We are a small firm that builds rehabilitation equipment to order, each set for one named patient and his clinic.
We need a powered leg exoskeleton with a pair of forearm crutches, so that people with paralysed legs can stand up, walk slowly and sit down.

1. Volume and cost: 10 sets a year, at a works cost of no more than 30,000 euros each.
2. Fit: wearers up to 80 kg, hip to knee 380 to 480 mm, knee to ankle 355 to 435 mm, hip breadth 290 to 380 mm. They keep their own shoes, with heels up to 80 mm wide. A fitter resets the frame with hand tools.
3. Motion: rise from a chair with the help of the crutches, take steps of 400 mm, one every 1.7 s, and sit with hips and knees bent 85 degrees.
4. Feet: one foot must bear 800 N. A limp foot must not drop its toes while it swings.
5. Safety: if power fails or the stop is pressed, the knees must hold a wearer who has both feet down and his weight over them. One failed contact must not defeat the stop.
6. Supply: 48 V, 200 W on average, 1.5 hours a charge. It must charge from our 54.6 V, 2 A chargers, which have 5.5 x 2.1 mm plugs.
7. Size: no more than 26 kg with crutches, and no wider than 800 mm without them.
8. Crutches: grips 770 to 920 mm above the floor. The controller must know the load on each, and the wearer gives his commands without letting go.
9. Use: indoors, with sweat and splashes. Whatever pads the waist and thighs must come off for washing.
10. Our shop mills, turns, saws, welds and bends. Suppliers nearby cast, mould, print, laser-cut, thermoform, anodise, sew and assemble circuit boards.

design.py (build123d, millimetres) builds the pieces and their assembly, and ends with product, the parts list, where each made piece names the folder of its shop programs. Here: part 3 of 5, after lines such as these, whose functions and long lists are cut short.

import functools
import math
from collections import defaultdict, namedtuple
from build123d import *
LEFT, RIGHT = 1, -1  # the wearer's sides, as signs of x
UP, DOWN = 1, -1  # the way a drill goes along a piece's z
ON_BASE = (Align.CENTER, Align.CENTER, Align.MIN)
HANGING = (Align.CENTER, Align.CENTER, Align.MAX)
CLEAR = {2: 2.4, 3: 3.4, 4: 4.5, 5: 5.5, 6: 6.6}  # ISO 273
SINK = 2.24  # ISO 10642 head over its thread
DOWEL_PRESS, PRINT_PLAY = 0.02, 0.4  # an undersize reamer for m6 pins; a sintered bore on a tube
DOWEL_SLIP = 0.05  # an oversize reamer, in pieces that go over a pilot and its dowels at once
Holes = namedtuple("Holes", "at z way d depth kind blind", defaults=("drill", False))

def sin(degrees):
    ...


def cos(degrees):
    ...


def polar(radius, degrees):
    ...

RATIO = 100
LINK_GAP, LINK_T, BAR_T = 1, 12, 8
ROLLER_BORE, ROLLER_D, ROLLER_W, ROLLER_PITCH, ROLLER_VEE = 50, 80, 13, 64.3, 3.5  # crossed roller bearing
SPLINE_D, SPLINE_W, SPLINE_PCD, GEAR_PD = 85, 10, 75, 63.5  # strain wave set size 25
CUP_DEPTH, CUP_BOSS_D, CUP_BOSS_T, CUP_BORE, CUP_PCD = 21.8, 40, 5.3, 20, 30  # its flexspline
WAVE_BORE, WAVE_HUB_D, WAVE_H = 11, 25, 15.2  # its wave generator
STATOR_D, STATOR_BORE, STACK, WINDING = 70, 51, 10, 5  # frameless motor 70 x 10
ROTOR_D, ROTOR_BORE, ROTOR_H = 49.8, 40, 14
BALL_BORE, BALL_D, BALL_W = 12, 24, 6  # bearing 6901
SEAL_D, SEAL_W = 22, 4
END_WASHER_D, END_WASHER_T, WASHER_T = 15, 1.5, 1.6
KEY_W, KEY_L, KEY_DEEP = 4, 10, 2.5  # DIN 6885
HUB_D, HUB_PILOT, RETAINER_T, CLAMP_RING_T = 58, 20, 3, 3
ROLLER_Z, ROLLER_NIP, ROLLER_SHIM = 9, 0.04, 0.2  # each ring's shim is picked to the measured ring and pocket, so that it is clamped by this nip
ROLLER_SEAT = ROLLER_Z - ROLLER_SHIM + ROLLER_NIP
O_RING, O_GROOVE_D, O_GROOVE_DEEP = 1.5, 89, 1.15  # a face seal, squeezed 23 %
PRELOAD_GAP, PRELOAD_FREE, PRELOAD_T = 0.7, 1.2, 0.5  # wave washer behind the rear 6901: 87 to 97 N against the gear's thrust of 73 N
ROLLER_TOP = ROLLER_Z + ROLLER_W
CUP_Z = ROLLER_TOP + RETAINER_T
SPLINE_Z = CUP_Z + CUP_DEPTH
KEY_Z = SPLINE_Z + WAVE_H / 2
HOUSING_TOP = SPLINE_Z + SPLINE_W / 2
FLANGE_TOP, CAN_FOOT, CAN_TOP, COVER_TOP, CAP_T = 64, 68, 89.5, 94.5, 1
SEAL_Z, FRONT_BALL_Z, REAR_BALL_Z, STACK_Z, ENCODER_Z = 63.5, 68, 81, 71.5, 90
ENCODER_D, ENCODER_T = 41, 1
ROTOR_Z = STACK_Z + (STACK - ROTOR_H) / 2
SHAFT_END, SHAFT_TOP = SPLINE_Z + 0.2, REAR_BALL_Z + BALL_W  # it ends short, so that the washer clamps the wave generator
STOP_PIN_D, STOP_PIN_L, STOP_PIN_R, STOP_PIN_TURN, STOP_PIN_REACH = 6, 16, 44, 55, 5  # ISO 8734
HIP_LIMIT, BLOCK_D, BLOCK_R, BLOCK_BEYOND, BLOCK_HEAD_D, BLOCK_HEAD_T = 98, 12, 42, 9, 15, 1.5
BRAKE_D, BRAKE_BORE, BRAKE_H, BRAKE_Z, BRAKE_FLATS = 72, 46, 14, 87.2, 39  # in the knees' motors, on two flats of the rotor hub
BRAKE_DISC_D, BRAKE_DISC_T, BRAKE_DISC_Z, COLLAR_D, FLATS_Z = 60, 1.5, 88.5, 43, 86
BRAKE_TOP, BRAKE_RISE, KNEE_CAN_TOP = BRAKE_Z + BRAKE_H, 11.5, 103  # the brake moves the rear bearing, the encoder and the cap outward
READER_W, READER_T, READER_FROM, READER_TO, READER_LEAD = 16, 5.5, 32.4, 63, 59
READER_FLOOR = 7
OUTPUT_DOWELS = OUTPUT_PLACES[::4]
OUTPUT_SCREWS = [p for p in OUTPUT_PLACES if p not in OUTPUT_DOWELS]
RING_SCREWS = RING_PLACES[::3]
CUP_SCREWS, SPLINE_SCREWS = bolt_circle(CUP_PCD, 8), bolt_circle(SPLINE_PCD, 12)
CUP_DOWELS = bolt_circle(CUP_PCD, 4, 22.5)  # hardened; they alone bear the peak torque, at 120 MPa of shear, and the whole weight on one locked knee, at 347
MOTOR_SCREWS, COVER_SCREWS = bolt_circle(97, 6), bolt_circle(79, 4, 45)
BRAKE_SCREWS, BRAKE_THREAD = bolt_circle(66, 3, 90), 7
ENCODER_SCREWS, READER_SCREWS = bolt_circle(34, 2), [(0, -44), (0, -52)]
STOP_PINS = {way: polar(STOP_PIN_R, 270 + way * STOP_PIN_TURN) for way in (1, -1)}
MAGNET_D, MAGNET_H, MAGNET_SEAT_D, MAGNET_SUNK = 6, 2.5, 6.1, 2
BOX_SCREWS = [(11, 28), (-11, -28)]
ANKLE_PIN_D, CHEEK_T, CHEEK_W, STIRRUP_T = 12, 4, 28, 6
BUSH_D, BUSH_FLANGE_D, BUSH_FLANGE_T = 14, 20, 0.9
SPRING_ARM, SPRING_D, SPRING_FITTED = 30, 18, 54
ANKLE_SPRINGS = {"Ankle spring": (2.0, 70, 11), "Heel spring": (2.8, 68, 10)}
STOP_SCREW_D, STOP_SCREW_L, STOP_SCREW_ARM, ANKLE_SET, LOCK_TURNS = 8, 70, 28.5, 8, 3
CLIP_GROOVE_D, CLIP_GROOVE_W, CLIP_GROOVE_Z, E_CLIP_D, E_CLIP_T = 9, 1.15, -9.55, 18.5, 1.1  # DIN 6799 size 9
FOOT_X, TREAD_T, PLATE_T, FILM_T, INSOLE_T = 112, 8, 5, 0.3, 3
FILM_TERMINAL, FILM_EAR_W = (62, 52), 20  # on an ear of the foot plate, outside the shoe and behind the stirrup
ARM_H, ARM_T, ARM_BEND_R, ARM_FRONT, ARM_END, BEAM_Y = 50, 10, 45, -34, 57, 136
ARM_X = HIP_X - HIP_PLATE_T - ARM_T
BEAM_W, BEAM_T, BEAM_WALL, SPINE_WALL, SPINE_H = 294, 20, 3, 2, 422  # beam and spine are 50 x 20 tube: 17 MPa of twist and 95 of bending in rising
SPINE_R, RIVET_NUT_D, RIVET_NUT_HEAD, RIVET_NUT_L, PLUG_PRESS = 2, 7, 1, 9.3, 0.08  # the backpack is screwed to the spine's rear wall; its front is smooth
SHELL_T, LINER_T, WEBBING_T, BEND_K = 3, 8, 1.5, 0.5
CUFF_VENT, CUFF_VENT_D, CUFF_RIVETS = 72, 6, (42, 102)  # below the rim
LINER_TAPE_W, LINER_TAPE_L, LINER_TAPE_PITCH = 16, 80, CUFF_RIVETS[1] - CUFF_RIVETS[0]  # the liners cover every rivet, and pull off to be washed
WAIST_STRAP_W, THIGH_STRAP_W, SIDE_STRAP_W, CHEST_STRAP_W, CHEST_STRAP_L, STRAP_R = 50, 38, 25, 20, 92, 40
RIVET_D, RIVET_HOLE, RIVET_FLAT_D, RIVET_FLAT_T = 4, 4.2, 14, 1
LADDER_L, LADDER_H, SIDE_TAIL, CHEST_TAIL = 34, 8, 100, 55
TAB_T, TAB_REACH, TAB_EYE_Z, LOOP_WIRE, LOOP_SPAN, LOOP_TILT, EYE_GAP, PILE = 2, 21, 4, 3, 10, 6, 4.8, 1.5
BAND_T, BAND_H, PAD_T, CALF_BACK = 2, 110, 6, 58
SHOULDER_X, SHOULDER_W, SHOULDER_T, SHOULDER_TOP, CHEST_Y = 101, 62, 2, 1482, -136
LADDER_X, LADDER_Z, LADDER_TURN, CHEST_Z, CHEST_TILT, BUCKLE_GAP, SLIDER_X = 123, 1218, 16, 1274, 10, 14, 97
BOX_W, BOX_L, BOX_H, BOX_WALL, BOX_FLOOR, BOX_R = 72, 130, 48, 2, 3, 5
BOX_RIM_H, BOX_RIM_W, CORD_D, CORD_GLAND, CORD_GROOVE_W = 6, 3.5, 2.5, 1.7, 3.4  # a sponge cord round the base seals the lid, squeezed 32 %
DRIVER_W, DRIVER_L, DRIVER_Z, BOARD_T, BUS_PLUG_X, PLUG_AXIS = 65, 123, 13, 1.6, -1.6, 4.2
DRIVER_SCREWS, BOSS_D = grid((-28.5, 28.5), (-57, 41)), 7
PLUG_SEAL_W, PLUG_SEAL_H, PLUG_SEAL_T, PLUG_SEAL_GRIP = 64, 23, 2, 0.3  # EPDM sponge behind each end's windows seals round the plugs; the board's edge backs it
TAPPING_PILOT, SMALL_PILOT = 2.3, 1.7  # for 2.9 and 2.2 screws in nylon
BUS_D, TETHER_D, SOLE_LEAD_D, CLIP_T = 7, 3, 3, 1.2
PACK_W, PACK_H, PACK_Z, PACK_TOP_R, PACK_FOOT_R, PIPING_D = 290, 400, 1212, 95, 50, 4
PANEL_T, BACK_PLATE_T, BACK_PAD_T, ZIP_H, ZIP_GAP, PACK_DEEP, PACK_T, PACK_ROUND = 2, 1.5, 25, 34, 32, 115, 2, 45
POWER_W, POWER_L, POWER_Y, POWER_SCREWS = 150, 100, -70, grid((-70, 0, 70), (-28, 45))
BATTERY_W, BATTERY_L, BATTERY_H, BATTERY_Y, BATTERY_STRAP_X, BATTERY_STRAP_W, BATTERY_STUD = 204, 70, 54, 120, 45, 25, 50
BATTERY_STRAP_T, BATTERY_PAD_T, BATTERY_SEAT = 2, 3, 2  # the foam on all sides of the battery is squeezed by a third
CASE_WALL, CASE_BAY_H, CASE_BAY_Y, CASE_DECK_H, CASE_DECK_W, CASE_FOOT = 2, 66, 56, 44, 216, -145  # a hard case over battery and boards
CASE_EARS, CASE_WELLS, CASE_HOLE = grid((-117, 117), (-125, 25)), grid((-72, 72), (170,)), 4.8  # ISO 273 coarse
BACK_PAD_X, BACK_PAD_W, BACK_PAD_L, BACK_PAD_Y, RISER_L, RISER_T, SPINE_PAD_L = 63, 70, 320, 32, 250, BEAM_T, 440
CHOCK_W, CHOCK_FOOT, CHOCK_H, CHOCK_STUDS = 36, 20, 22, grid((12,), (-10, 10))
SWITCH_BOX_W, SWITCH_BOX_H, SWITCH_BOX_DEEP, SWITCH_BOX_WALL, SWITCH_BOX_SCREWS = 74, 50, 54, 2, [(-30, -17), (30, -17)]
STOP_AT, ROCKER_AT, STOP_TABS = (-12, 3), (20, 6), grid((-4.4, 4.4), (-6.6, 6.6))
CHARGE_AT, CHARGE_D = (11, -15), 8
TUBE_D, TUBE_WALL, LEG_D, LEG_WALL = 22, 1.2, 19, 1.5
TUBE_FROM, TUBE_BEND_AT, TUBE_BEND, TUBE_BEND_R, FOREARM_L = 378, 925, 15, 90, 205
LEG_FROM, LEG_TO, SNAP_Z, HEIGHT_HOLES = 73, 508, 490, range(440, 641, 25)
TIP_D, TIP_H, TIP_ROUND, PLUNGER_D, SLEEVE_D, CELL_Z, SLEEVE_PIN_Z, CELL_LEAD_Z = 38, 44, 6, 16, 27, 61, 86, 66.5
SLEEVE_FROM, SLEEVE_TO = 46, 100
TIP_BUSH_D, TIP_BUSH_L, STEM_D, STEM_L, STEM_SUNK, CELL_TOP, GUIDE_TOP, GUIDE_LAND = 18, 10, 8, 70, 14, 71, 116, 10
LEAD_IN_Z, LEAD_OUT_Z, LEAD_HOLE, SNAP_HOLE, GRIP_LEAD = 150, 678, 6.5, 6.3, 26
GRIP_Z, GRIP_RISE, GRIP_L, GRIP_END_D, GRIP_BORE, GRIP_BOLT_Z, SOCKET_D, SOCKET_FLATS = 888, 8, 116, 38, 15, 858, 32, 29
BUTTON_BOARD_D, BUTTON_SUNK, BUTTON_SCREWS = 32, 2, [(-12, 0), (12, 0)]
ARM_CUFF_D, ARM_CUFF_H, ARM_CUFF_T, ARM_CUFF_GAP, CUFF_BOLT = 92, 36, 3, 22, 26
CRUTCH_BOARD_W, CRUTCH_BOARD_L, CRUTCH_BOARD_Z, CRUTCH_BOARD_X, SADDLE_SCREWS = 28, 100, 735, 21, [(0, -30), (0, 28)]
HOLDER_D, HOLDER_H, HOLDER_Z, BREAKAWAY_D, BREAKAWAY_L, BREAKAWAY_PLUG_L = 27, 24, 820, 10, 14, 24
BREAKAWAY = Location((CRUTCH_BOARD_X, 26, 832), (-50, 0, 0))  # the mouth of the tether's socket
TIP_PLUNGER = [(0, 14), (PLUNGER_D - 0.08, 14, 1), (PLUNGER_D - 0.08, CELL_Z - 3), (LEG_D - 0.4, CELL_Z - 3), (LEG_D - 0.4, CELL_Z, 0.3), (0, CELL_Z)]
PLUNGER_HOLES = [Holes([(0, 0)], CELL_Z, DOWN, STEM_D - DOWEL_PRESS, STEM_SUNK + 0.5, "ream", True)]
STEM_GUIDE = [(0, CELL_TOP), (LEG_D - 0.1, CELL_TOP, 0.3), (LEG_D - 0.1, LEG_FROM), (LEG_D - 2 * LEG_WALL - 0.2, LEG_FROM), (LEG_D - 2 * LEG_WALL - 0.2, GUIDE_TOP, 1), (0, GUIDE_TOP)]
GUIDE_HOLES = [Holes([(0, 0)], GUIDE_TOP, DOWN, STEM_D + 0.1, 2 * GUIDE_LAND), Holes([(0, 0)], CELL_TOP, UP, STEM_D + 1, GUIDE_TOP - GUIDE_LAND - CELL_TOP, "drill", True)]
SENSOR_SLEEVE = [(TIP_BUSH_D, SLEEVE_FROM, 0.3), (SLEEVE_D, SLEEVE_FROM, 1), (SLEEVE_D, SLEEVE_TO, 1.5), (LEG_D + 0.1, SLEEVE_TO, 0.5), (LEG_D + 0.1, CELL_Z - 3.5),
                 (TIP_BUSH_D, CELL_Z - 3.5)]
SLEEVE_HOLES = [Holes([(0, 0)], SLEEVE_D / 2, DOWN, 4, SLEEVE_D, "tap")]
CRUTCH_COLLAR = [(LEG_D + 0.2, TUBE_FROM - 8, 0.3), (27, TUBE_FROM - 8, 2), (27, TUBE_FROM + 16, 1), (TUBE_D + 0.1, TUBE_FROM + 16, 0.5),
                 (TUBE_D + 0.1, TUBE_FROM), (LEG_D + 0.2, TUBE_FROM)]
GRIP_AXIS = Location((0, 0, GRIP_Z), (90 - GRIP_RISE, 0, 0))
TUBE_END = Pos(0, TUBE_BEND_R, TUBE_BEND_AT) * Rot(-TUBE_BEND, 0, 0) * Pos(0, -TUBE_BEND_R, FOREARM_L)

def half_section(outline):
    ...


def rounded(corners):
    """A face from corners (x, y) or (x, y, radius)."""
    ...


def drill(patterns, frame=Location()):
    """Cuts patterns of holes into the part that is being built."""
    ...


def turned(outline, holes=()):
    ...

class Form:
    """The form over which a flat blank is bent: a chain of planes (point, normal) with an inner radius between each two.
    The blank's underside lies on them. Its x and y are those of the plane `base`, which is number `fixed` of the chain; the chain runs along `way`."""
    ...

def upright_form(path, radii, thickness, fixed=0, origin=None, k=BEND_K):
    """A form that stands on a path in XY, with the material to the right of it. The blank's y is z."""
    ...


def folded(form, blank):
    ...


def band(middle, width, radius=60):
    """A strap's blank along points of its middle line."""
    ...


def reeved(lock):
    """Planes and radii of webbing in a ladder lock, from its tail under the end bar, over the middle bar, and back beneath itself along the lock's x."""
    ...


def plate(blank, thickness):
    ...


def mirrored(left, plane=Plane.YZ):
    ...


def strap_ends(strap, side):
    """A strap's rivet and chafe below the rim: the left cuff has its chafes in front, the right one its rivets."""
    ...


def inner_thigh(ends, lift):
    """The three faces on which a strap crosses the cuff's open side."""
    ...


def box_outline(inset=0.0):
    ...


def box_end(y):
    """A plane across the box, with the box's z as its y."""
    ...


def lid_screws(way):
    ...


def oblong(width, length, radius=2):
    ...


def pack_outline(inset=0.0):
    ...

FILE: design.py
def back_pad_blank():
    return oblong(BACK_PAD_W, BACK_PAD_L, 25)


def make_back_pad():
    return plate(back_pad_blank(), BACK_PAD_T)


def back_riser_blank():
    return oblong(BACK_PAD_W, RISER_L, 25)


def make_back_riser():
    return plate(back_riser_blank(), RISER_T)


def spine_pad_blank():
    return oblong(ARM_H, SPINE_PAD_L, 8)


def make_spine_pad():
    return plate(spine_pad_blank(), PAD_T)


def pack_pad(inset, below=0.0):
    """The shape over which the backpack's cover is stretched."""
    with BuildPart() as pad:
        extrude(Pos(0, 0, -below) * pack_outline(inset), PACK_DEEP - PANEL_T - ZIP_H - inset + below)
        fillet(pad.edges().group_by(Axis.Z)[-1], PACK_ROUND - inset)
    return pad.part


def make_pack_cover():
    with BuildPart() as cover:
        add(pack_pad(0))
        add(pack_pad(PACK_T), mode=Mode.SUBTRACT)
    return cover.part


def battery_pad_blank():
    return oblong(BATTERY_W - 12, BATTERY_L - 12, 5)


def make_battery_pad():
    return plate(battery_pad_blank(), BATTERY_PAD_T)


def battery_sleeve_sheet():
    path = [(BATTERY_L / 2, 6), (BATTERY_L / 2, BATTERY_H), (-BATTERY_L / 2, BATTERY_H), (-BATTERY_L / 2, 6)]
    form = upright_form(path, [5, 5], BATTERY_PAD_T, 1, (0, BATTERY_H))
    return form, oblong(2 * form.flat(2, path[-1]).X, BATTERY_STRAP_W + 10)


def make_battery_sleeve():
    return folded(*battery_sleeve_sheet())


def chock_pad_blank():
    return oblong(CHOCK_W + 4, CHOCK_H - 2)


def make_chock_pad():
    return plate(chock_pad_blank(), BATTERY_PAD_T)


def battery_strap_sheet():
    t, half, foot, high = BATTERY_STRAP_T, BATTERY_L / 2 + BATTERY_SEAT, BATTERY_STUD + 8, BATTERY_H + 2 * BATTERY_SEAT
    path = [(foot, 0), (half, 0), (half, high), (-half, high), (-half, 0), (-foot, 0)]
    form = upright_form(path, [t] * 4, t, 2, (0, high), k=0.38)
    with BuildSketch() as blank:
        RectangleRounded(2 * form.flat(4, path[-1]).X, BATTERY_STRAP_W, 3)
        with GridLocations(2 * form.flat(4, (-BATTERY_STUD, 0)).X, 0, 2, 1):
            Circle(2.5, mode=Mode.SUBTRACT)
    return form, blank.sketch


def make_battery_strap():
    return folded(*battery_strap_sheet())


def battery_chock_sheet():
    path = [(CHOCK_FOOT, 0), (0, 0), (0, CHOCK_H)]
    form = upright_form(path, [BATTERY_STRAP_T], BATTERY_STRAP_T, k=0.38)
    with BuildSketch() as blank:
        RectangleRounded(form.flat(1, path[-1]).X, CHOCK_W, 3, align=(Align.MIN, Align.CENTER))
        with Locations([(CHOCK_FOOT - x, y) for x, y in CHOCK_STUDS]):
            Circle(2.5, mode=Mode.SUBTRACT)
    return form, blank.sketch


def make_battery_chock():
    return folded(*battery_chock_sheet())


def case_room(inset):
    """The high bay of the battery and the low deck of the boards."""
    with BuildPart() as room:
        with BuildSketch():
            add(pack_outline(8 + inset))
            split(bisect_by=Plane.XZ.offset(-CASE_BAY_Y - inset), keep=Keep.BOTTOM)
            fillet(vertices().group_by(Axis.Y)[0], 12 - inset)
        extrude(amount=CASE_BAY_H - inset)
        fillet(room.edges().group_by(Axis.Z)[-1], 6 - inset)
        with BuildSketch():
            with Locations((0, CASE_FOOT + inset)):
                RectangleRounded(CASE_DECK_W - 2 * inset, BATTERY_Y - CASE_FOOT, 12 - inset, align=(Align.CENTER, Align.MIN))
        extrude(amount=CASE_DECK_H - inset)
    return room.part


def make_pack_case():
    outside, inside = case_room(0), case_room(CASE_WALL)
    with BuildPart() as case:
        add(outside)
        with BuildSketch():
            with Locations(CASE_EARS):
                RectangleRounded(24, 16, 3)
        extrude(amount=CASE_WALL)
        add(inside, mode=Mode.SUBTRACT)
        with Locations([(0, y, CASE_DECK_H - 1) for y in (-95, 5)]):  # ribs
            Box(CASE_DECK_W - 2, 2, 10, align=HANGING)
        with Locations(CASE_WELLS):
            Cylinder(9, CASE_BAY_H - 1, align=ON_BASE)
        with Locations((0, POWER_Y)):  # the cables leave here
            Box(CASE_DECK_W + 2, ZIP_GAP, 18, align=ON_BASE, mode=Mode.SUBTRACT)
        with Locations((0, CASE_FOOT)):
            Box(14, 3 * CASE_WALL, 18, align=ON_BASE, mode=Mode.SUBTRACT)
        drill([Holes(CASE_EARS + CASE_WELLS, 0, UP, CASE_HOLE, CASE_WALL), Holes(CASE_WELLS, CASE_WALL, UP, 13, CASE_BAY_H)])
    return case.part


def make_switch_box():
    wall = SWITCH_BOX_WALL
    with BuildPart() as box:
        extrude(oblong(SWITCH_BOX_W, SWITCH_BOX_H, 7), SWITCH_BOX_DEEP)
        fillet(box.edges().group_by(Axis.Z)[-1], 2)
        with BuildSketch():
            add(oblong(SWITCH_BOX_W - 2 * wall, SWITCH_BOX_H - 2 * wall, 5))
            with Locations(SWITCH_BOX_SCREWS):
                Circle(6.5, mode=Mode.SUBTRACT)
        extrude(amount=SWITCH_BOX_DEEP - wall, mode=Mode.SUBTRACT)
        with Locations((0, SWITCH_BOX_H / 2, 0)):  # the leads go up into the backpack
            Box(20, 3 * wall, 12, align=ON_BASE, mode=Mode.SUBTRACT)
        with Locations((*ROCKER_AT, SWITCH_BOX_DEEP)):
            Box(12.9, 19.2, 3 * wall, mode=Mode.SUBTRACT)
        drill([Holes([STOP_AT], SWITCH_BOX_DEEP, DOWN, 16.2, wall), Holes([CHARGE_AT], SWITCH_BOX_DEEP, DOWN, CHARGE_D + 0.2, wall),
               Holes(SWITCH_BOX_SCREWS, 0, UP, CLEAR[4], 4), Holes(SWITCH_BOX_SCREWS, 4, UP, 9, SWITCH_BOX_DEEP)])
    return box.part


# ======== Harness, drawn for the left side

PANEL_Y = BEAM_Y
LADDER = Plane((LADDER_X, CHEST_Y, LADDER_Z), (sin(LADDER_TURN), 0, -cos(LADDER_TURN)), (0, -1, 0))


def shoulder_sheet(inset, thickness):
    """One layer of a shoulder strap: from the top of the pack's panel, over the shoulder and down the chest, where it narrows and swings outward."""
    path = [Vector(0, y, z) for y, z in ((CHEST_Y, LADDER_Z), (CHEST_Y, 1385), (-62, SHOULDER_TOP), (55, SHOULDER_TOP), (PANEL_Y, 1415), (PANEL_Y, 1340))]
    normals = [(b - a).cross(Vector(1, 0, 0)).normalized() for a, b in zip(path, path[1:])]
    planes = [(a + n * inset, n) for a, n in zip(path, normals)]
    form = Form(planes, [r - inset - thickness for r in (148, 98, 98, 58)], thickness, Plane((0, CHEST_Y + inset, 0), (-1, 0, 0), (0, 1, 0)), way=(0, 1))
    inner, outer, top = SHOULDER_W / 2 - SHOULDER_X, -SHOULDER_W / 2 - SHOULDER_X, form.flat(4, path[-1]).Y
    return form, rounded([(inner + 22, top, 5), (outer + 22, top, 5), (outer, top - 200, 300), (outer, 1290, 200), (-LADDER_X - 22, LADDER_Z - 12, 10),
                          (-LADDER_X + 12, LADDER_Z - 24, 10), (inner, 1275, 80), (inner, top - 200, 300)])


def shoulder_strap_sheet():
    return shoulder_sheet(0, SHOULDER_T)


def shoulder_pad_sheet():
    return shoulder_sheet(SHOULDER_T, PAD_T)


@functools.cache
def make_left_shoulder_pad():
    return folded(*shoulder_pad_sheet())


def make_right_shoulder_pad():
    return mirrored(make_left_shoulder_pad())


@functools.cache
def make_left_shoulder_strap():
    return folded(*shoulder_strap_sheet())


def make_right_shoulder_strap():
    return mirrored(make_left_shoulder_strap())


def side_strap_sheet():
    """From its tail, through the ladder lock and round the ribs to the foot of the pack's panel."""
    tail, side = LADDER.from_local_coords((LADDER_L / 2 + SIDE_TAIL, 0, 0)), ARM_X - 10
    knee = LADDER.from_local_coords((38, 0, 0))
    rib, flank, back = Vector(side, -30, 1085), Vector(side, 75, 1070), Vector(88, PANEL_Y - WEBBING_T, 1066)
    slant = (rib - knee).cross(Vector(0.75, 0, 0.66))
    planes, radii = reeved(LADDER)
    form = Form(planes + [(knee, slant), (rib, (1, 0, 0)), (back, (0, 1, 0))], radii + [20, 40, 50], WEBBING_T, LADDER, 4, way=(0.7, 0.7))
    middle = [form.flat(0, tail), form.flat(4, knee), form.flat(6, rib), form.flat(6, flank), form.flat(7, back)]
    return form, band(middle, SIDE_STRAP_W)


@functools.cache
def make_left_side_strap():
    return folded(*side_strap_sheet())


def make_right_side_strap():
    return mirrored(make_left_side_strap())


def chest_strap_blank():
    return oblong(CHEST_STRAP_L, CHEST_STRAP_W)

def make_chest_strap():
    return plate(chest_strap_blank(), WEBBING_T)


def chest_pull_strap_sheet():
    """The half that is tightened, about the middle bar of the buckle's plug."""
    form = Form(*reeved(Plane.XY), WEBBING_T, Plane.XY, 4)
    tail = [Vector(LADDER_L / 2 + 8, 0) + Vector(polar(length, 40)) for length in (CHEST_TAIL - 8, 0)]
    return form, band([*(form.flat(0, point) for point in tail), Vector(CHEST_STRAP_L - BUCKLE_GAP, 0)], CHEST_STRAP_W, 12)


def make_chest_pull_strap():
    return folded(*chest_pull_strap_sheet())


# ======== Crutch

def cross_hole(place, d, length, both=False):
    with Locations(place):
        Cylinder(d / 2, length * (1 + both), align=Align.CENTER if both else ON_BASE, mode=Mode.SUBTRACT)


def forward(z):
    return Location((0, 0, z), (90, 0, 0))


def sideways(z):
    return Location((0, 0, z), (0, 90, 0))


def make_crutch_tube():
    with BuildPart() as tube:
        with BuildLine(Plane.YZ) as path:
            Line((0, TUBE_FROM), (0, TUBE_BEND_AT))
            bend = CenterArc((TUBE_BEND_R, TUBE_BEND_AT), TUBE_BEND_R, 180, -TUBE_BEND)
            Line(bend @ 1, bend @ 1 + (bend % 1) * FOREARM_L)
        with BuildSketch(Plane.XY.offset(TUBE_FROM)):
            Circle(TUBE_D / 2)
            Circle(TUBE_D / 2 - TUBE_WALL, mode=Mode.SUBTRACT)
        sweep(path=path.line)
        for place in [forward(z) for z in HEIGHT_HOLES] + [forward(LEAD_OUT_Z)]:
            cross_hole(place, LEAD_HOLE, TUBE_D)
        for place in (sideways(GRIP_BOLT_Z), TUBE_END * sideways(-CUFF_BOLT)):
            cross_hole(place, 4.2, TUBE_D, both=True)
    return tube.part


def make_crutch_leg():
    with BuildPart() as leg:
        with BuildSketch(Plane.XY.offset(LEG_FROM)):
            Circle(LEG_D / 2)
            Circle(LEG_D / 2 - LEG_WALL, mode=Mode.SUBTRACT)
        extrude(amount=LEG_TO - LEG_FROM)
        cross_hole(forward(SNAP_Z), SNAP_HOLE, LEG_D)
        cross_hole(forward(LEAD_IN_Z), LEAD_HOLE, LEG_D)
        cross_hole(sideways(SLEEVE_PIN_Z), 4.2, LEG_D, both=True)
    return leg.part


def lead_slot():
    """Open at the top, so that the load cell goes in with its lead."""
    with BuildSketch(Plane(forward(0)).offset(LEG_D / 2 - 1)) as slot:
        with Locations((0, (CELL_LEAD_Z + SLEEVE_TO) / 2)):
            SlotCenterToCenter(SLEEVE_TO - CELL_LEAD_Z, LEAD_HOLE, rotation=90)
    return slot.sketch.face()


def make_sensor_sleeve():
    with BuildPart() as sleeve:
        revolve(half_section(SENSOR_SLEEVE), Axis.Z)
        extrude(lead_slot(), SLEEVE_D, mode=Mode.SUBTRACT)
        drill(SLEEVE_HOLES, sideways(SLEEVE_PIN_Z))
    return sleeve.part


def make_tip_plunger():
    return turned(TIP_PLUNGER, PLUNGER_HOLES)


def make_stem_guide():
    return turned(STEM_GUIDE, GUIDE_HOLES)


def make_crutch_collar():
    return turned(CRUTCH_COLLAR)


def bolt_seat(place):
    """A cross hole for an M4 bolt, with a spot face at each end."""
    cross_hole(place, CLEAR[4], SOCKET_D, both=True)
    for turn in (0, 180):
        cross_hole(place * Rot(turn, 0, 0) * Pos(0, 0, SOCKET_FLATS / 2), 11, 5)


def make_crutch_grip():
    with BuildPart() as grip:
        with BuildSketch(Plane(GRIP_AXIS * Rot(90, 0, 0))):
            with BuildLine():
                palm = Spline((13.5, 0), (14, 25), (16.5, 62), (15, 96), (GRIP_END_D / 2, GRIP_L - 6))
                Polyline(palm @ 1, (GRIP_END_D / 2, GRIP_L - 1), (GRIP_END_D / 2 - 1, GRIP_L), (0, GRIP_L), (0, 0), palm @ 0)
            make_face()
        revolve(axis=Axis(GRIP_AXIS))
        revolve(half_section([(0, GRIP_BOLT_Z - 12), (SOCKET_D, GRIP_BOLT_Z - 12, 2), (SOCKET_D, GRIP_Z + 24, 2), (0, GRIP_Z + 24)]), Axis.Z)
        cross_hole(Pos(0, 0, GRIP_Z), TUBE_D + PRINT_PLAY, 60, both=True)
        seat = GRIP_AXIS * Pos(0, 0, GRIP_L - BUTTON_SUNK)
        cross_hole(seat, BUTTON_BOARD_D + 0.6, BUTTON_SUNK)
        cross_hole(GRIP_AXIS * Pos(0, 0, GRIP_LEAD - 6), GRIP_BORE, GRIP_L)
        cross_hole(GRIP_AXIS * forward(GRIP_LEAD), 9, SOCKET_D)  # the buttons' lead leaves downward
        for x, y in BUTTON_SCREWS:
            cross_hole(seat * Pos(x, y, -7), SMALL_PILOT, 7)
        bolt_seat(sideways(GRIP_BOLT_Z))
    return grip.part


def make_arm_cuff():
    middle = -(ARM_CUFF_D + SOCKET_D) / 2 + ARM_CUFF_T + 1
    with BuildPart() as cuff:
        with BuildSketch(Plane.XY.offset(4 - ARM_CUFF_H / 2)):
            SlotArc(Pos(0, middle) * Edge.make_circle((ARM_CUFF_D - ARM_CUFF_T) / 2, start_angle=ARM_CUFF_GAP / 2 - 90, end_angle=270 - ARM_CUFF_GAP / 2), ARM_CUFF_T)
            for way in (1, -1):  # lips that let the arm out
                with Locations(Pos(0, middle) * Rot(0, 0, way * ARM_CUFF_GAP / 2 - 90) * Pos((ARM_CUFF_D - ARM_CUFF_T) / 2, 0) * Rot(0, 0, way * 15)):
                    SlotCenterPoint((2.5, 0), (5, 0), ARM_CUFF_T + 0.4)
        extrude(amount=ARM_CUFF_H, dir=(0, 0, 1))
        revolve(half_section([(0, -CUFF_BOLT - 12), (SOCKET_D, -CUFF_BOLT - 12, 2), (SOCKET_D, 12, 4), (0, 12)]), Axis.Z)
        Cylinder((TUBE_D + PRINT_PLAY) / 2, CUFF_BOLT + 12, align=HANGING, mode=Mode.SUBTRACT)
        bolt_seat(sideways(-CUFF_BOLT))
    return cuff.part


def make_board_saddle():
    with BuildPart() as saddle:
        with BuildSketch():
            Circle(TUBE_D / 2 + 2.5)
            Rectangle(CRUTCH_BOARD_X, 8, align=(Align.MIN, Align.CENTER))
            Circle((TUBE_D + PRINT_PLAY) / 2, mode=Mode.SUBTRACT)
        extrude(amount=4, both=True)
        cross_hole(Pos(CRUTCH_BOARD_X - 8.6, 0) * sideways(0), TAPPING_PILOT, 9)
    return saddle.part


def make_socket_holder():
    with BuildPart() as holder:
        with Locations((0, 0, HOLDER_Z)):
            Cylinder(HOLDER_D / 2, HOLDER_H)
        with Locations(Location((0, 0, HOLDER_Z + 6), (0, 0, 45))):
            Box(25, 7, 10, align=(Align.MIN, Align.CENTER, Align.CENTER))
        with Locations(BREAKAWAY):
            Cylinder(BREAKAWAY_D / 2 + 2.5, BREAKAWAY_L, align=HANGING)
            Cylinder((BREAKAWAY_D + PRINT_PLAY) / 2, 2 * BREAKAWAY_L, align=HANGING, mode=Mode.SUBTRACT)
        cross_hole(Pos(0, 0, HOLDER_Z), TUBE_D + PRINT_PLAY, HOLDER_H, both=True)
    return holder.part


# ======== Bought parts, drawn simply to their sizes

def ring(bore, outside, height, z=0.0):
    return turned([(bore, z), (outside, z), (outside, z + height), (bore, z + height)])


def screw(d, length, head, socket, point=0.12):
    """head: its outline from the shank to the top face. socket: across flats, or 0 for a cross recess."""
    top = head[-1][1]
    with BuildPart() as part:
        revolve(half_section([(0, -length), (d, -length, point * d), *head, (0, top)]), Axis.Z)
        with BuildSketch(Plane.XY.offset(top)):
            if socket:
                RegularPolygon(socket / 2, 6, major_radius=False)
            else:
                Rectangle(d, d / 4)
                Rectangle(d / 4, d)
        extrude(amount=-0.4 * d, mode=Mode.SUBTRACT)
    return part.part


def make_cap_screw(d, length):  # ISO 4762
    head, socket = {2: (3.8, 1.5), 3: (5.5, 2.5), 4: (7, 3), 5: (8.5, 4), 6: (10, 5)}[d]
    return screw(d, length, [(d, 0), (head, 0), (head, d, d / 10)], socket)


def make_button_screw(d, length):  # ISO 7380
    head, socket = {3: (5.7, 2), 4: (7.6, 2.5), 5: (9.5, 3), 6: (10.5, 4)}[d]
    return screw(d, length, [(d, 0), (head, 0), (head, 0.08 * d), (0.8 * head, 0.33 * d), (0.8 * d, 0.55 * d)], socket)


def make_sunk_screw(d, length):  # ISO 10642
    return screw(d, length, [(d, -0.62 * d), (SINK * d, 0)], {3: 2, 4: 2.5, 5: 3, 6: 4}[d])


def make_tapping_screw(d, length):
    return screw(d, length, [(d, 0), (1.9 * d, 0), (1.9 * d, 0.83 * d, d / 3)], 0)


def make_lock_nut(d):  # ISO 10511
    flats, body, height = {4: (7, 3.2, 5), 5: (8, 4.7, 6.2)}[d]
    with BuildPart() as nut:
        with BuildSketch():
            RegularPolygon(flats / 2, 6, major_radius=False)
        extrude(amount=body)
        Cylinder(0.45 * flats, height, align=ON_BASE)
        Hole(d / 2)
    return nut.part


def make_thin_nut():  # ISO 4035 M8
    with BuildPart() as nut:
        with BuildSketch():
            RegularPolygon(13 / 2, 6, major_radius=False)
        extrude(amount=4)
        Hole(STOP_SCREW_D / 2)
    return nut.part


def make_rivet_nut():  # drawn as set
    wall, d = -SPINE_WALL, RIVET_NUT_D
    return turned([(5, -RIVET_NUT_L), (d - 0.1, -RIVET_NUT_L, 0.4), (d - 0.1, wall - 1.3), (9.4, wall - 1.3, 0.4), (9.4, wall), (d, wall), (d, 0), (10, 0),
                   (10, RIVET_NUT_HEAD), (5.6, RIVET_NUT_HEAD), (5.6, 5.5 - RIVET_NUT_L), (5, 5.5 - RIVET_NUT_L)])


def make_dowel(d, length):  # ISO 2338
    return turned([(0, 0), (d, 0, 0.5), (d, length, 0.5), (0, length)])


def make_stop_pin():  # ISO 8734
    return turned([(0, 0), (STOP_PIN_D - 0.64, 0), (STOP_PIN_D, 1.2), (STOP_PIN_D, STOP_PIN_L, 0.3), (0, STOP_PIN_L)])


def make_rivet(grip, flat=False):
    """flat: a belt rivet, whose wide head bears on cloth."""
    dome = [(RIVET_D, 0), (7, 0), (6, 1.3), (3.5, 2.15), (0, 2.4)]
    head = [(RIVET_D, 0), (RIVET_FLAT_D, 0), (RIVET_FLAT_D, RIVET_FLAT_T, 0.5), (0, RIVET_FLAT_T)] if flat else dome
    return turned([(d, -grip - z) for d, z in reversed(dome)] + head)


def make_set_screw(d, length):  # ISO 4026, DIN 913
    return screw(d, length, [(d, 0)], d / 2, 0.075)


def make_coil_spring(name):
    return ring(SPRING_D - 2 * ANKLE_SPRINGS[name][0], SPRING_D, SPRING_FITTED)


def make_tube_plug(wall):
    with BuildPart() as plug:
        extrude(oblong(ARM_H, BEAM_T, SPINE_R), 3)
        chamfer(plug.edges().group_by(Axis.Z)[-1], 0.8)
        with BuildSketch():
            RectangleRounded(ARM_H - 2 * wall + PLUG_PRESS, BEAM_T - 2 * wall + PLUG_PRESS, 2)
            RectangleRounded(ARM_H - 2 * wall - 3, BEAM_T - 2 * wall - 3, 1, mode=Mode.SUBTRACT)
        extrude(amount=-6)
    return plug.part


def make_blanking_plug():
    return turned([(0, -1), (BLOCK_HEAD_D, -1, 0.5), (BLOCK_HEAD_D, 0), (BLOCK_D + PLUG_PRESS, 0), (BLOCK_D + PLUG_PRESS, 4, 0.4), (BLOCK_D - 2, 4), (BLOCK_D - 2, 0), (0, 0)])


def make_liner_tape():  # drawn closed
    with BuildPart() as tape:
        extrude(oblong(LINER_TAPE_W, LINER_TAPE_L), PILE)
        with GridLocations(0, LINER_TAPE_PITCH, 1, 2):
            Hole(RIVET_HOLE / 2)
        Hole(CUFF_VENT_D / 2)
    return tape.part


def make_thigh_hooks(strap, side=LEFT):
    faces = inner_thigh(strap_ends(strap, side), WEBBING_T)
    form = Form([(f.origin, f.z_dir) for f in faces], [STRAP_R + WEBBING_T] * 2, PILE, faces[1], 1)
    return folded(form, band([form.flat(k, f.origin) for k, f in enumerate(faces)], THIGH_STRAP_W))


def make_e_clip():  # DIN 6799
    with BuildPart() as clip:
        with BuildSketch():
            Circle(E_CLIP_D / 2)
            Circle(CLIP_GROOVE_D / 2, mode=Mode.SUBTRACT)
            Rectangle(E_CLIP_D, 7.6, align=(Align.MIN, Align.CENTER), mode=Mode.SUBTRACT)
        extrude(amount=E_CLIP_T)
    return clip.part


def make_roller_outer_ring():
    track, mid = ROLLER_PITCH + 0.5, ROLLER_W / 2
    return turned([(track, 0), (ROLLER_D, 0, 0.65), (ROLLER_D, ROLLER_W, 0.65), (track, ROLLER_W), (track, mid + ROLLER_VEE), (track + 2 * ROLLER_VEE, mid), (track, mid - ROLLER_VEE)])


def make_roller_inner_ring():  # the row of rollers is drawn as one ridge
    track, mid = ROLLER_PITCH - 0.5, ROLLER_W / 2
    return turned([(ROLLER_BORE, 0, 0.65), (track, 0), (track, mid - ROLLER_VEE), (ROLLER_PITCH, mid - ROLLER_VEE), (ROLLER_PITCH + 2 * ROLLER_VEE, mid),
                   (ROLLER_PITCH, mid + ROLLER_VEE), (track, mid + ROLLER_VEE), (track, ROLLER_W), (ROLLER_BORE, ROLLER_W, 0.65)])


def make_circular_spline():
    return turned([(GEAR_PD + 0.1, 0), (SPLINE_D, 0, 0.85), (SPLINE_D, SPLINE_W, 0.85), (GEAR_PD + 0.1, SPLINE_W)], [Holes(SPLINE_SCREWS, 0, UP, CLEAR[4], SPLINE_W)])


def make_flexspline():
    teeth, wall, inside, low = GEAR_PD - 0.4, GEAR_PD - 1.2, GEAR_PD - 2.7, -CUP_DEPTH
    return turned([(CUP_BORE, low), (CUP_BOSS_D, low), (CUP_BOSS_D, low + 0.4), (wall, low + 0.4, 2.7), (wall, -0.8), (teeth, 0), (teeth, SPLINE_W), (inside, SPLINE_W),
                   (inside, low + 1.15, 2.3), (CUP_BOSS_D, low + 1.15), (CUP_BOSS_D, low + CUP_BOSS_T), (CUP_BORE, low + CUP_BOSS_T)],
                  [Holes(CUP_SCREWS, low, UP, CLEAR[4], CUP_BOSS_T), Holes(CUP_DOWELS, low, UP, 4 + DOWEL_SLIP, CUP_BOSS_T, "ream")])


def make_wave_generator():
    race, balls, top = GEAR_PD - 3.1, 52, SPLINE_W - 0.3
    with BuildPart() as plug:
        revolve(half_section([(WAVE_BORE, 0), (race, 0), (race, top), (balls + 3.6, top), (balls + 3.6, 5), (balls - 3.6, 5), (balls - 3.6, top), (WAVE_HUB_D, top),
                              (WAVE_HUB_D, WAVE_H), (WAVE_BORE, WAVE_H, 0.25)]), Axis.Z)
        with PolarLocations(balls / 2, 23):
            Cylinder(2.2, 7.5, align=ON_BASE)
        Box(KEY_W, WAVE_BORE / 2 + 1.8, WAVE_H, align=(Align.CENTER, Align.MIN, Align.MIN), mode=Mode.SUBTRACT)
    return plug.part


def make_stator():
    outer, inner = STATOR_D - 4, STATOR_BORE + 2.6
    with BuildPart() as stator:
        revolve(half_section([(STATOR_BORE, 0), (inner, 0), (inner, -WINDING, 1.5), (outer, -WINDING, 1.5), (outer, 0), (STATOR_D, 0, 0.3), (STATOR_D, STACK), (outer, STACK),
                              (outer, STACK + WINDING, 1), (inner, STACK + WINDING, 1.5), (inner, STACK), (STATOR_BORE, STACK)]), Axis.Z)
        with Locations((0, 0, -WINDING), (0, 0, STACK + WINDING)):
            with PolarLocations((outer + inner) / 4, 18):  # between the coils
                Box(9, 1, 1.5 * WINDING, mode=Mode.SUBTRACT)
    return stator.part


def make_rotor():
    with BuildPart() as rotor:
        revolve(half_section([(ROTOR_BORE, 0), (ROTOR_D, 0), (ROTOR_D, ROTOR_H), (ROTOR_BORE, ROTOR_H, 0.4)]), Axis.Z)
        with PolarLocations(ROTOR_D / 2, 20):  # between the magnets
            Box(5, 0.5, ROTOR_H, align=ON_BASE, mode=Mode.SUBTRACT)
    return rotor.part


def make_brake():  # magnet, springs, armature and end plate, drawn as one
    low, high, room = BRAKE_DISC_Z - 0.1, BRAKE_DISC_Z + BRAKE_DISC_T + 0.1, BRAKE_DISC_D + 1
    return turned([(BRAKE_BORE, BRAKE_Z), (BRAKE_D, BRAKE_Z, 0.3), (BRAKE_D, BRAKE_TOP), (BRAKE_BORE, BRAKE_TOP, 0.3), (BRAKE_BORE, high), (room, high), (room, low), (BRAKE_BORE, low)],
                  [Holes(BRAKE_SCREWS, BRAKE_TOP, DOWN, 3, BRAKE_THREAD, "tap", True)])


def make_brake_disc():
    with BuildPart() as lining:
        with BuildSketch(Plane.XY.offset(BRAKE_DISC_Z)):
            Circle(BRAKE_DISC_D / 2)
        extrude(amount=BRAKE_DISC_T)
        with BuildSketch(Plane.XY.offset(BRAKE_DISC_Z)):
            Circle((COLLAR_D + 0.2) / 2)
            Rectangle(BRAKE_DISC_D, BRAKE_FLATS + 0.1, mode=Mode.INTERSECT)
        extrude(amount=BRAKE_DISC_T, mode=Mode.SUBTRACT)
    return lining.part


def make_lip_seal():
    return turned([(BALL_BORE, 1), (15, 1), (15, 2.8), (19, 2.8), (19, 0), (SEAL_D, 0, 0.4), (SEAL_D, SEAL_W), (13, SEAL_W), (BALL_BORE, 1.8)])


def make_preload_washer():  # drawn at its free height
    rise = (PRELOAD_FREE - PRELOAD_T) / 2
    rims = [Edge.make_spline([Vector(*polar(d / 2, turn), rise * cos(3 * turn) - PRELOAD_T / 2) for turn in range(0, 360, 15)], periodic=True) for d in (20, BALL_D - 0.3)]
    with BuildPart() as washer:
        add(Solid.extrude(Face.make_surface_from_curves(*rims), (0, 0, PRELOAD_T)))
    return washer.part


def make_key():
    with BuildPart() as key:
        with BuildSketch():
            SlotOverall(KEY_L, KEY_W, rotation=90)
        extrude(amount=KEY_W)
    return key.part


def make_encoder_reader():
    with BuildPart() as reader:
        with Locations((0, -(READER_FROM + READER_TO) / 2, READER_FLOOR)):
            Box(READER_W, READER_TO - READER_FROM, READER_T, align=HANGING)
        fillet(reader.edges().filter_by(Axis.Z), 2)
        drill([Holes(READER_SCREWS, READER_FLOOR - READER_T, UP, 3, READER_T, "sink")])
    return reader.part


def make_bush():
    return turned([(ANKLE_PIN_D, -BUSH_FLANGE_T), (BUSH_FLANGE_D, -BUSH_FLANGE_T), (BUSH_FLANGE_D, 0), (BUSH_D, 0), (BUSH_D, CHEEK_T, 0.3), (ANKLE_PIN_D, CHEEK_T)])


def make_sole_film(side):
    with BuildPart() as film:
        with BuildSketch():
            with Locations((0, 52), (-16, -140), (16, -132)):  # heel and ball cells
                Circle(14)
            with Locations((0, -44)):
                Rectangle(10, 190)
            with Locations((side * FILM_TERMINAL[0] / 2, FILM_TERMINAL[1])):  # the flat tail
                Rectangle(FILM_TERMINAL[0], 8)
        extrude(amount=FILM_T)
        with Locations((side * FILM_TERMINAL[0], FILM_TERMINAL[1])):
            Box(10, 12, 6, align=ON_BASE)
    return film.part


def clip_reach(d):
    return d / 2 + 8


def make_p_clip(d):
    """The screw at the origin; the cable runs along y."""
    with BuildPart() as clip:
        with BuildSketch(Plane.XZ):
            with Locations((-5, 0)):
                Rectangle(clip_reach(d) + 5, 2 * CLIP_T, align=Align.MIN)
            with Locations((clip_reach(d), d / 2 + CLIP_T)):
                Circle(d / 2 + CLIP_T)
                Circle(d / 2, mode=Mode.SUBTRACT)
        extrude(amount=5, both=True)
        Hole(2.2)
    return clip.part


def make_chafe_tab(width):
    with BuildPart() as tab:
        extrude(rounded([(-17, 0, 7), (TAB_REACH, 3 - width / 2), (TAB_REACH, width / 2 - 3)]), TAB_T)
        with BuildSketch(Plane.XZ):
            with Locations((TAB_REACH, TAB_EYE_Z)):
                Circle(LOOP_WIRE / 2 + 1.7)
                Circle(LOOP_WIRE / 2 + 0.02, mode=Mode.SUBTRACT)
        extrude(amount=width / 2 - 2, both=True)
        Hole(RIVET_HOLE / 2)
    return tab.part


def make_chafe_loop(width):
    with BuildPart() as loop:
        path = (Pos(LOOP_SPAN / 2, 0) * oblong(LOOP_SPAN, width + LOOP_WIRE + 4, 3)).outer_wire()
        with BuildSketch(Plane(path @ 0, z_dir=path % 0)):
            Circle(LOOP_WIRE / 2)
        sweep(path=path)
    return loop.part


def make_ladder_lock(width):
    with BuildPart() as lock:
        with BuildSketch():
            RectangleRounded(LADDER_L, width + 8, 4)
            Rectangle(22, width + 1, mode=Mode.SUBTRACT)
        extrude(amount=LADDER_H)
        with Locations((LADDER_L / 2, 0)):  # the end bar nips the tail on the standing part
            Box(LADDER_L, width + 1, 2 * WEBBING_T, align=ON_BASE, mode=Mode.SUBTRACT)
        with Locations(forward(WEBBING_T + EYE_GAP / 2)):
            Cylinder(EYE_GAP / 2, width + 2)
    return lock.part


def make_strap_slider():
    with BuildPart() as slider:
        with BuildSketch():
            RectangleRounded(CHEST_STRAP_W + 10, CHEST_STRAP_W + 8, 4)
            with GridLocations(0, 12, 1, 2):
                RectangleRounded(CHEST_STRAP_W + 2, 8, 1.5, mode=Mode.SUBTRACT)
        extrude(amount=3)
    return slider.part


def make_buckle():
    with BuildPart() as socket:
        with BuildSketch(Plane.XY.offset(-1)):
            with Locations((8, 0)):
                RectangleRounded(38, CHEST_STRAP_W + 8, 4)
            with GridLocations(0, CHEST_STRAP_W + 17, 1, 2):
                Circle(9, mode=Mode.SUBTRACT)
            with Locations((19.5, 0)):
                Rectangle(4, CHEST_STRAP_W + 1, mode=Mode.SUBTRACT)
        extrude(amount=LADDER_H + 1)
        with Locations((0, 0, 1.3)):  # for the plug's prongs
            Box(22, CHEST_STRAP_W + 1, 4.4, align=ON_BASE, mode=Mode.SUBTRACT)
        with Locations((BUCKLE_GAP + 10, 0)):
            Box(20, CHEST_STRAP_W + 0.4, WEBBING_T, align=ON_BASE, mode=Mode.SUBTRACT)
    return socket.part


def make_buckle_plug():
    root = -LADDER_L / 2
    with BuildPart() as plug:
        add(make_ladder_lock(CHEST_STRAP_W))
        with BuildSketch(Plane.XY.offset(1.5)):  # two barbed prongs
            Polygon((root + 1, 8), (root + 1, 10.3), (root - 7.5, 10.3), (root - 7.5, 12.5), (root - 17, 9.5), (root - 17, 8), align=None)
            mirror(about=Plane.XZ)
        extrude(amount=4)
    return plug.part


def make_zip():
    with BuildPart() as fastener:
        extrude(pack_outline(), ZIP_H)
        extrude(Pos(0, 0, ZIP_H - 8) * pack_outline(-1.2), 5)  # the chain
        with Locations((0, PACK_H / 2 + 2, ZIP_H - 5.5)):
            Box(22, 5, 9)  # the slider
        extrude(pack_outline(PACK_T), ZIP_H, mode=Mode.SUBTRACT)
        with Locations((-PACK_W / 2, POWER_Y), (PACK_W / 2, POWER_Y)):  # left unsewn for the cables
            Box(ZIP_GAP, ZIP_GAP, 17, align=ON_BASE, mode=Mode.SUBTRACT)
        with Locations((0, -PACK_H / 2)):
            Box(14, ZIP_GAP, ZIP_H - 10, align=ON_BASE, mode=Mode.SUBTRACT)
    return fastener.part


def cord(outline, d):
    with BuildPart() as loop:
        path = outline.outer_wire()
        with BuildSketch(Plane(path @ 0, z_dir=path % 0)):
            Circle(d / 2)
        sweep(path=path)
    return loop.part


def make_piping():
    return cord(pack_outline(0.2 - PIPING_D / 2), PIPING_D)


def make_box_seal():
    return cord(box_outline(BOX_WALL + CORD_GLAND / 2), CORD_D)


def make_battery():
    with BuildPart() as pack:
        Box(BATTERY_W, BATTERY_L, BATTERY_H, align=ON_BASE)
        fillet(pack.edges(), 5)
    return pack.part


def make_stop_body():
    with BuildPart() as body:
        revolve(half_section([(0, -9.5), (16, -9.5), (16, 0), (20, 0), (20, 5, 1), (13.4, 5), (13.4, 0.2), (0, 0.2)]), Axis.Z)
    return body.part


def make_stop_head():
    with BuildPart() as head:
        with Locations((0, 0, 13)):
            Cylinder(15, 14, align=ON_BASE)
        fillet(head.edges().group_by(Axis.Z)[-1], 7)
        with Locations((0, 0, 4.2)):
            Cylinder(6.6, 10, align=ON_BASE)
    return head.part


def make_stop_contacts():
    with BuildPart() as contacts:
        with Locations((0, 0, -9.5)):
            Box(18, 18, 18.5, align=HANGING)
        with Locations([(x, y, -28) for x, y in STOP_TABS]):
            Box(2.8, 0.5, 6, align=HANGING)
    return contacts.part


def make_rocker_switch():
    with BuildPart() as switch:
        Box(19, 12.7, 11, align=HANGING)
        Box(21, 15, 2, align=ON_BASE)
        with BuildSketch(Plane.XZ):
            Polygon((-8.3, 2), (8.3, 2), (8.3, 5), (-8.3, 3), align=None)
        extrude(amount=5, both=True)
        with GridLocations(7, 0, 2, 1):
            Box(0.8, 4.8, 17.1, align=HANGING)
    return switch.part


def make_charge_socket():
    return turned([(0, -16), (CHARGE_D, -16), (CHARGE_D, 0), (11, 0), (11, 2, 0.3), (5.6, 2), (5.6, -8), (2, -8), (2, 1), (0, 1)])


def make_tether_socket():
    return turned([(0, -BREAKAWAY_L), (BREAKAWAY_D, -BREAKAWAY_L, 0.5), (BREAKAWAY_D, 0), (13, 0), (13, 2, 0.5), (7, 2), (7, -6), (0, -6)])


def make_tether_plug():
    return turned([(0, -6), (7, -6, 0.5), (7, 2), (11, 2, 0.5), (11, 15), (6, BREAKAWAY_PLUG_L), (0, BREAKAWAY_PLUG_L)])


def make_crutch_tip():
    with BuildPart() as tip:
        revolve(half_section([(0, 0), (TIP_D, 0), (TIP_D, 12), (31, 26), (29, TIP_H, 1.5), (PLUNGER_D - 0.6, TIP_H), (PLUNGER_D - 0.6, 14), (0, 14)]), Axis.Z)
        fillet(tip.edges().group_by(Axis.Z)[0].filter_by(GeomType.CIRCLE), TIP_ROUND)
    return tip.part


def make_lead_bush():
    return turned([(4.6, -2.5), (LEAD_HOLE + 0.1, -2.5, 0.3), (LEAD_HOLE + 0.1, 0), (9, 0), (9, 1, 0.4), (4.6, 1, 0.3)])


def make_load_cell():
    bore = STEM_D + 1
    return turned([(bore, CELL_Z), (bore + 4, CELL_Z), (bore + 4, CELL_Z + 1), (LEG_D, CELL_Z + 1), (LEG_D, CELL_TOP), (bore, CELL_TOP)])


def make_snap_button():
    """The tube runs along x; the button points up z."""
    seat = 6.85
    leaf = seat - 0.25
    with BuildPart() as snap:
        with BuildSketch(Plane.XZ):
            with BuildLine():
                FilletPolyline((5, leaf), (-5, leaf), (-33, 2.4), (-33, -2.4), (-5, -leaf), (5, -leaf), radius=1.8)
            trace(line_width=0.5)
        extrude(amount=4, both=True)
        revolve(half_section([(0, seat), (6, seat), (6, LEG_D / 2 + 3.2, 1.2), (0, LEG_D / 2 + 3.2)]), Axis.Z)
    return snap.part


# ======== Where each copy stands, in the order of assembly
# Every screw that goes into a metal thread takes medium threadlocker; the nuts lock themselves.

PLACES, BODIES, JOINS = defaultdict(list), defaultdict(list, pelvis=[]), []
JOINTS, STOPS, COUPLES, SPRINGS, DRIVES = [], [], [], [], []
HERE, FLIP = Location(), Rot(180, 0, 0)
X, Y, Z = Vector(1, 0, 0), Vector(0, 1, 0), Vector(0, 0, 1)


def listed(vector):
    return [round(v, 5) for v in vector]


def spots(points, z, turn=HERE, frame=HERE):
    return [frame * Pos(x, y, z) * turn for x, y in points]


def towards(frame, way):
    return (frame * Pos(Vector(way))).position - frame.position


class Bench:
    """A sub-assembly: copies are placed in its frame, and each is a step of its order."""

    def __init__(self, name, frame, body):
        self.name, self.frame, self.body, self.steps = name, frame, body, []

    def point(self, *at, frame=HERE):
        return listed((self.frame * frame * Pos(*at)).position)

    def way(self, way, frame=HERE):
        return listed(towards(self.frame * frame, way))

    def place(self, piece, at=HERE, body=None):
        PLACES[piece].append(self.frame * at)
        name = f"{piece}-{len(PLACES[piece])}"
        BODIES[body or self.body].append(name)
        return name

    def step(self, names, way=None, travel=40, **more):
        self.steps.append({"put": names, **({"from": self.way(way), "travel": travel} if way is not None else {}), **more})

    def put(self, piece, at=HERE, way=None, travel=40, join=None, body=None, **more):
        """One copy, or a list of them. join: (the copy it is joined to, how)."""
        names = [self.place(piece, one, body) for one in (at if isinstance(at, list) else [at])]
        self.step(names, way, travel, **more)
        JOINS.extend([name, *join] for name in names if join)
        return names if isinstance(at, list) else names[0]

    def fit(self, group, way=None, travel=40):
        self.steps.append({"group": group.name, "steps": group.steps})
        self.step(["@" + group.name], way, travel)

    def clip(self, d, at):
        """Screws a P-clip on, and gives the hold that it makes for a cable of diameter d."""
        name = self.put(f"P-clip {d}", at, towards(at, Z))
        self.put("Button screw M4x8", at * Pos(0, 0, 2 * CLIP_T), towards(at, Z))
        return {"by": name, "at": self.point(clip_reach(d), 0, d / 2 + CLIP_T, frame=at), "along": self.way(Y, at)}

    def hinge(self, name, on, moves, axis, **more):
        JOINTS.append({"name": name, "type": "hinge", "on": on, "moves": moves, "at": self.point(0, 0, 0), "axis": listed(axis), **more})


def joint_frame(side, x, z):
    return Plane((side * x, 0, z), (0, side, 0), (side, 0, 0)).location

def build_drive(name, frame, link, upper, lower, axis, travel, pin, brake=False, **more):
    """The housing rides on the lower link; the output hub belongs to the upper one. The gear runs in grease between the sealed output bearing and the lip seal."""
    rotor, rise = name + " rotor", BRAKE_RISE * brake

    def own(piece):
        return "Knee " + piece.lower() if brake else piece

    drive = Bench(name + " drive", frame, lower)
    drive.rise = rise
    drive.put("Gear housing")
    drive.step([drive.place("Output bearing outer ring", Pos(0, 0, ROLLER_Z)), drive.place("Output bearing inner ring", Pos(0, 0, ROLLER_Z), upper)], -Z)
    drive.put("Inner ring shim", Pos(0, 0, ROLLER_SEAT), -Z, body=upper)
    hub = drive.put("Output hub", HERE, -Z, body=upper)
    drive.put("Dowel 5x12", spots(OUTPUT_DOWELS, -6), -Z, join=(hub, "press"), body=upper)
    drive.put("Encoder ring", HERE, -Z, join=(hub, "glue"), body=upper)
    drive.put("Outer ring shim", Pos(0, 0, ROLLER_SEAT), -Z)
    drive.link = drive.put(link, HERE, -Z)
    drive.put("Sunk screw M4x20", spots(RING_SCREWS, LINK_GAP, FLIP), -Z)
    drive.pin = drive.put("Stop pin", Pos(*STOP_PINS[pin], STOP_PIN_L - STOP_PIN_REACH) * FLIP, -Z, join=(drive.link, "press"))
    drive.reader = drive.put("Encoder reader", HERE, -Z)
    drive.put("Sunk screw M3x10", spots(READER_SCREWS, READER_FLOOR - READER_T, FLIP), -Z)
    drive.put("Dowel 4x14", spots(CUP_DOWELS, ROLLER_TOP - 6), Z, 50, join=(hub, "press"), body=upper)
    drive.put("Bearing retainer", Pos(0, 0, ROLLER_TOP), Z, body=upper)
    cup = drive.put("Flexspline", Pos(0, 0, SPLINE_Z), Z, body=upper)
    drive.put("Cup clamp ring", Pos(0, 0, CUP_Z + CUP_BOSS_T), Z, body=upper)
    drive.put("Cap screw M4x20", spots(CUP_SCREWS, CUP_Z + CUP_BOSS_T + CLAMP_RING_T), Z, 50, body=upper)  # class 12.9, 4.5 N m, on dry faces
    drive.put("Circular spline", Pos(0, 0, SPLINE_Z), Z)
    drive.put("Cap screw M4x16", spots(SPLINE_SCREWS, SPLINE_Z + SPLINE_W), Z)
    drive.put("O-ring", Pos(0, 0, HOUSING_TOP - O_GROOVE_DEEP / 2), Z)

    inlet = Bench(name + " input", frame, rotor)
    flange = inlet.put("Motor flange", body=lower)
    inlet.put("Lip seal", Pos(0, 0, SEAL_Z), Z, join=(flange, "press"), body=lower)

    def ball_bearing(z):
        inlet.step([inlet.place("Ball bearing outer ring", Pos(0, 0, z), lower), inlet.place("Ball bearing inner ring", Pos(0, 0, z))], Z)

    ball_bearing(FRONT_BALL_Z)
    spindle = Bench(name + " spindle", frame, rotor)
    shaft = spindle.put(own("Rotor shaft"))
    drum = spindle.put(own("Rotor hub"), HERE, Z, join=(shaft, "press"))
    magnets = spindle.put("Motor rotor", Pos(0, 0, ROTOR_Z), -Z, 50, join=(drum, "glue"))
    spindle.put("Encoder magnet", Pos(0, 0, SHAFT_TOP + rise - MAGNET_SUNK), Z, join=(shaft, "glue"))  # magnetised across its diameter
    inlet.fit(spindle, Z)
    ball_bearing(REAR_BALL_Z + rise)
    inlet.put("Key", Location((0, WAVE_BORE / 2 - KEY_DEEP, KEY_Z), (-90, 0, 0)), path=[inlet.way(Y * 4), inlet.way(Z * -25)])
    wave = inlet.put("Wave generator", Pos(0, 0, SPLINE_Z), -Z)
    inlet.put("End washer", Pos(0, 0, SPLINE_Z - END_WASHER_T), -Z)
    inlet.put("Button screw M3x8", Pos(0, 0, SPLINE_Z - END_WASHER_T) * FLIP, -Z)
    drive.fit(inlet, Z)

    can = Bench(name + " stator", frame, lower)
    drive.can = can.put(own("Motor housing"))
    can.put("Lead guard", HERE, -Y, join=(drive.can, "glue"))
    drive.stator = can.put("Motor stator", Pos(0, 0, STACK_Z), Z, join=(drive.can, "glue"))
    drive.fit(can, Z)
    drive.put("Cap screw M3x25", spots(MOTOR_SCREWS, CAN_FOOT), Z, 55)
    drive.put("Preload washer", Pos(0, 0, SHAFT_TOP + rise + PRELOAD_GAP / 2), Z)
    drive.put("Preload shim", Pos(0, 0, SHAFT_TOP + rise + PRELOAD_GAP), Z)
    if brake:
        rear = Bench(name + " brake", frame, lower)
        drive.cover, drive.brake = rear.put("Knee motor cover"), rear.place("Knee brake")
        rear.step([drive.brake, rear.place("Knee brake disc", body=rotor)], -Z)
        rear.put("Sunk screw M3x10", spots(BRAKE_SCREWS, COVER_TOP + rise), Z)
        drive.fit(rear, Z)
    else:
        drive.cover = drive.put("Motor cover", HERE, Z)
    drive.encoder = drive.put("Encoder board", Pos(0, 0, ENCODER_Z + rise), Z)
    drive.put("Cap screw M2x4", spots(ENCODER_SCREWS, ENCODER_Z + rise + ENCODER_T), Z)

    drive.hinge(name, upper, lower, axis, range=list(travel), **more)
    drive.hinge(rotor, lower, rotor, axis)
    COUPLES.append({"follows": rotor, "drive": name, "ratio": RATIO, "between": [wave, cup], "unit": True})
    DRIVES.append({"joint": name, "by": [drive.stator, magnets], "rated": 52, "peak": 91, "speed": 178, "brake": brake})
    return drive


def bolt_output(drive, name, link, travel, screws, thickness):
    drive.put(screws, spots(OUTPUT_SCREWS, -thickness, FLIP), -Z, 25, body=next(j["on"] for j in JOINTS if j["name"] == name))
    STOPS.extend({"joint": name, "at": end, "between": [drive.pin, link]} for end in travel)


def mount_box(drive, at, lid):
    """The joint's box and board. The leads are plugged through the lid's seals, and the motor's cap goes on last."""
    out = towards(at, Z)
    drive.box_frame = at
    drive.put("Joint box", at, out, 100)
    drive.put("Button screw M4x10", spots(BOX_SCREWS, BOX_FLOOR, frame=at), out, 60)
    drive.put("Box seal", at * Pos(0, 0, BOX_RIM_H / 2), in_place="wound")
    drive.board = drive.put("Driver board", at * Pos(0, 0, DRIVER_Z), out, 60)
    drive.put("Tapping screw 2.9x9.5", spots(DRIVER_SCREWS, DRIVER_Z + BOARD_T, frame=at), out, 60)
    cover = Bench(drive.name + " lid", drive.frame, drive.body)
    drive.box = cover.put(lid, at)
    for piece, y in (("Upper plug seal", BOX_L / 2 - BOX_WALL), ("Lower plug seal", BOX_WALL + PLUG_SEAL_T - BOX_L / 2)):
        cover.put(piece, at * box_end(y).location, -out, join=(drive.box, "glue"))
    drive.fit(cover, out, 60)
    for way in (1, -1):
        drive.wired = drive.put("Tapping screw 2.2x9.5", [at * place for place in lid_screws(way)], towards(at, X * way), 15)[0]
    drive.put("Encoder cap", Pos(0, 0, COVER_TOP + drive.rise), Z)
    drive.put("Button screw M3x12", spots(COVER_SCREWS, COVER_TOP + drive.rise + CAP_T), Z)
